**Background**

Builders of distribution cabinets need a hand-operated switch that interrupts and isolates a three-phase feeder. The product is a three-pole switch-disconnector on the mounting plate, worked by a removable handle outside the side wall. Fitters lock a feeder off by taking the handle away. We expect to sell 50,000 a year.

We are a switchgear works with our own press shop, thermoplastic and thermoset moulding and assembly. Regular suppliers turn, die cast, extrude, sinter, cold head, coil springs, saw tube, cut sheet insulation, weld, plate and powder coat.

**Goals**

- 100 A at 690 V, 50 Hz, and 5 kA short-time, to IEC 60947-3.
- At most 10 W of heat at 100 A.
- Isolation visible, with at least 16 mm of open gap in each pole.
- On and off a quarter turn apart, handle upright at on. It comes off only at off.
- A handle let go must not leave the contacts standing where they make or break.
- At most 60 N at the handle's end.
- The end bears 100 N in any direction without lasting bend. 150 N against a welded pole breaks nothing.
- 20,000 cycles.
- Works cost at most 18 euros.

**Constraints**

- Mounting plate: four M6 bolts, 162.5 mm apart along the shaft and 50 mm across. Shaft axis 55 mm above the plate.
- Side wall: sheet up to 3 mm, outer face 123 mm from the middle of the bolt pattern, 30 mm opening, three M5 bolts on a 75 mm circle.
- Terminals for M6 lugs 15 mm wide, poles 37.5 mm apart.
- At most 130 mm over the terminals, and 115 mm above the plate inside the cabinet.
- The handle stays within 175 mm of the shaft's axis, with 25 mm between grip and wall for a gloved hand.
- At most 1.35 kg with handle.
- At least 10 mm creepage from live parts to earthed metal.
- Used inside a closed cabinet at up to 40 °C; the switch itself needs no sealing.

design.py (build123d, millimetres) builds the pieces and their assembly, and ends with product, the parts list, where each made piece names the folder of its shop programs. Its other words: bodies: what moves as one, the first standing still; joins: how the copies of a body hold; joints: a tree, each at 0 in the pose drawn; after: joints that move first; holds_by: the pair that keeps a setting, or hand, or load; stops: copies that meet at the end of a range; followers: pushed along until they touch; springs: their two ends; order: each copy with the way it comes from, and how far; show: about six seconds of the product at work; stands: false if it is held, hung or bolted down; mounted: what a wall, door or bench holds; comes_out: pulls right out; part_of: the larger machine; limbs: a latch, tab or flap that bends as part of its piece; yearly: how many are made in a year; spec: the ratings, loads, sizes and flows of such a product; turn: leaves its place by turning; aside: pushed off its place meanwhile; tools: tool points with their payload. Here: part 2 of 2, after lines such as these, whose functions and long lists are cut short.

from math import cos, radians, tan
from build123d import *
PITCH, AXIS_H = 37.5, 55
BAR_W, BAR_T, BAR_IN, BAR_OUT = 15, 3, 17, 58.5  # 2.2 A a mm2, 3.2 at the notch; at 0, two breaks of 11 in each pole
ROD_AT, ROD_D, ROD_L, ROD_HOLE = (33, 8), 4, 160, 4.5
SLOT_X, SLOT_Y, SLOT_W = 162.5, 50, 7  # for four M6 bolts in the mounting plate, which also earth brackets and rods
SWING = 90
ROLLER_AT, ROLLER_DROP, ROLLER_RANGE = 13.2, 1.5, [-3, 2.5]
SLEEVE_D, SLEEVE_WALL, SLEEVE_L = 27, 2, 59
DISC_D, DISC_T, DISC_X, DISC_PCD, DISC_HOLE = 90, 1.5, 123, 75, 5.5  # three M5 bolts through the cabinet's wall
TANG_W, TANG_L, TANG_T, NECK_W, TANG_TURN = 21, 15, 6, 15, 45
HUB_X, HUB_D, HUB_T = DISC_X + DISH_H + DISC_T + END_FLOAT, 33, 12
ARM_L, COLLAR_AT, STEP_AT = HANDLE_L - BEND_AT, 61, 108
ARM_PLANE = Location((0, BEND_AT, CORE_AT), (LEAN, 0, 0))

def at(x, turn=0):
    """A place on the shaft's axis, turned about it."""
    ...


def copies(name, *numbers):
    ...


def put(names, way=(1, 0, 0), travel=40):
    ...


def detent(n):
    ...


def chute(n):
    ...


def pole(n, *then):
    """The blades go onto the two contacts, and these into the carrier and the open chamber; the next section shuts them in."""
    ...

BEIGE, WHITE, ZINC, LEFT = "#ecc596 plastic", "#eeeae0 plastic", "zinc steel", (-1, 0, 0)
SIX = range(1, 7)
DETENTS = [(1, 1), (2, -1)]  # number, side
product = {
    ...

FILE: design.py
    "order": [
        {"put": ["Bracket-1"]}, put(["End carrier-1"]), put(["Left section-1"], travel=ROD_L), put(copies("Tie rod", 1, 2), travel=ROD_L),
        *[put(copies(name, 1, 2), LEFT) for name in ("Washer", "Spring washer", "Nut")],
        *pole(1, "Middle section-1", "Carrier-1"), *pole(2, "Middle section-2", "Carrier-2"), *pole(3, "Right section-1"),
        *[step for n, _ in DETENTS for step in (detent(n), put([f"@detent {n}"]))],
        # A fork holds the plungers back by their shoulders
        {**put(["Cam-1"]), "aside": {f"{name}-{n}": [0, side * ROLLER_RANGE[1], 0] for name in ("Roller", "Plunger") for n, side in DETENTS}}, put(["Bracket-2"]),
        *[put(copies(name, 3, 4)) for name in ("Washer", "Spring washer", "Nut")],
        *[step for n in SIX for step in (chute(n), put([f"@chute {n}"], (0, 0, 1 if n % 2 else -1)))],
        {"group": "sleeve", "steps": [{"put": ["Handle catch-1"]}, put(["Sleeve-1"], LEFT, SLEEVE_L)]}, put(["@sleeve"]), put(["Flat disc-1"]),
        # The grip is moulded in place. In a cabinet the dished disc is bolted on first, and the handle goes through it at 0
        {"group": "handle", "steps": [{"put": ["Tang-1"]}, put(["Tang block-1"], LEFT), put(["Hub face-1"]), put(["Handle core-1"]), put(["Grip-1"]),
                                      {**put(["Dished disc-1"], LEFT), "turn": {"at": [0, 0, AXIS_H], "axis": [1, 0, 0], "angle": SWING}}]},
        put(["@handle"]),
    ],
    "show": [{"move": {"switch": SWING}, "seconds": 1.5}, {"move": {"withdraw": 2 * TANG_L}, "seconds": 1.5},
             {"move": {"withdraw": 0}, "seconds": 1.5}, {"move": {"switch": 0}, "seconds": 1.5}],
    "stands": False,
    "part_of": "distribution cabinet",
    "mounted": ["Bracket-1", "Bracket-2", "Flat disc-1", "Dished disc-1"],
    "spec": {"volts": 690, "amps": 100, "hz": 50, "ka": 5, "watts_lost": 9, "ip": 0, "grams": 1200, "size": [None, 2 * BAR_OUT, 215],
             "work": [{"drive": "switch", "by": "hand", "out": "switch", "travel": SWING, "newtons": 7300}],  # N mm: twelve blade ends climb their bevels against the detent, dry; 5400 greased
             "loads": [{"on": "Grip-1", "newtons": 100, "way": [0, 1, 0], "at": (at(HUB_X) * ARM_PLANE * Pos(0, ARM_L - 1)).position}],  # a hand at the tip, against the stop
             "mates": [*[[f"Fixed contact-{n}", "lug M6"] for n in SIX], *[[f"Bracket-{n}", f"holes {SLOT_Y}"] for n in (1, 2)], ["Flat disc-1", f"PCD {DISC_PCD}"]],
             "swap": {"pull": [1, 0, 0], "grip": "Grip-1", "release": "switch", "live": True, "tools": False}},
}
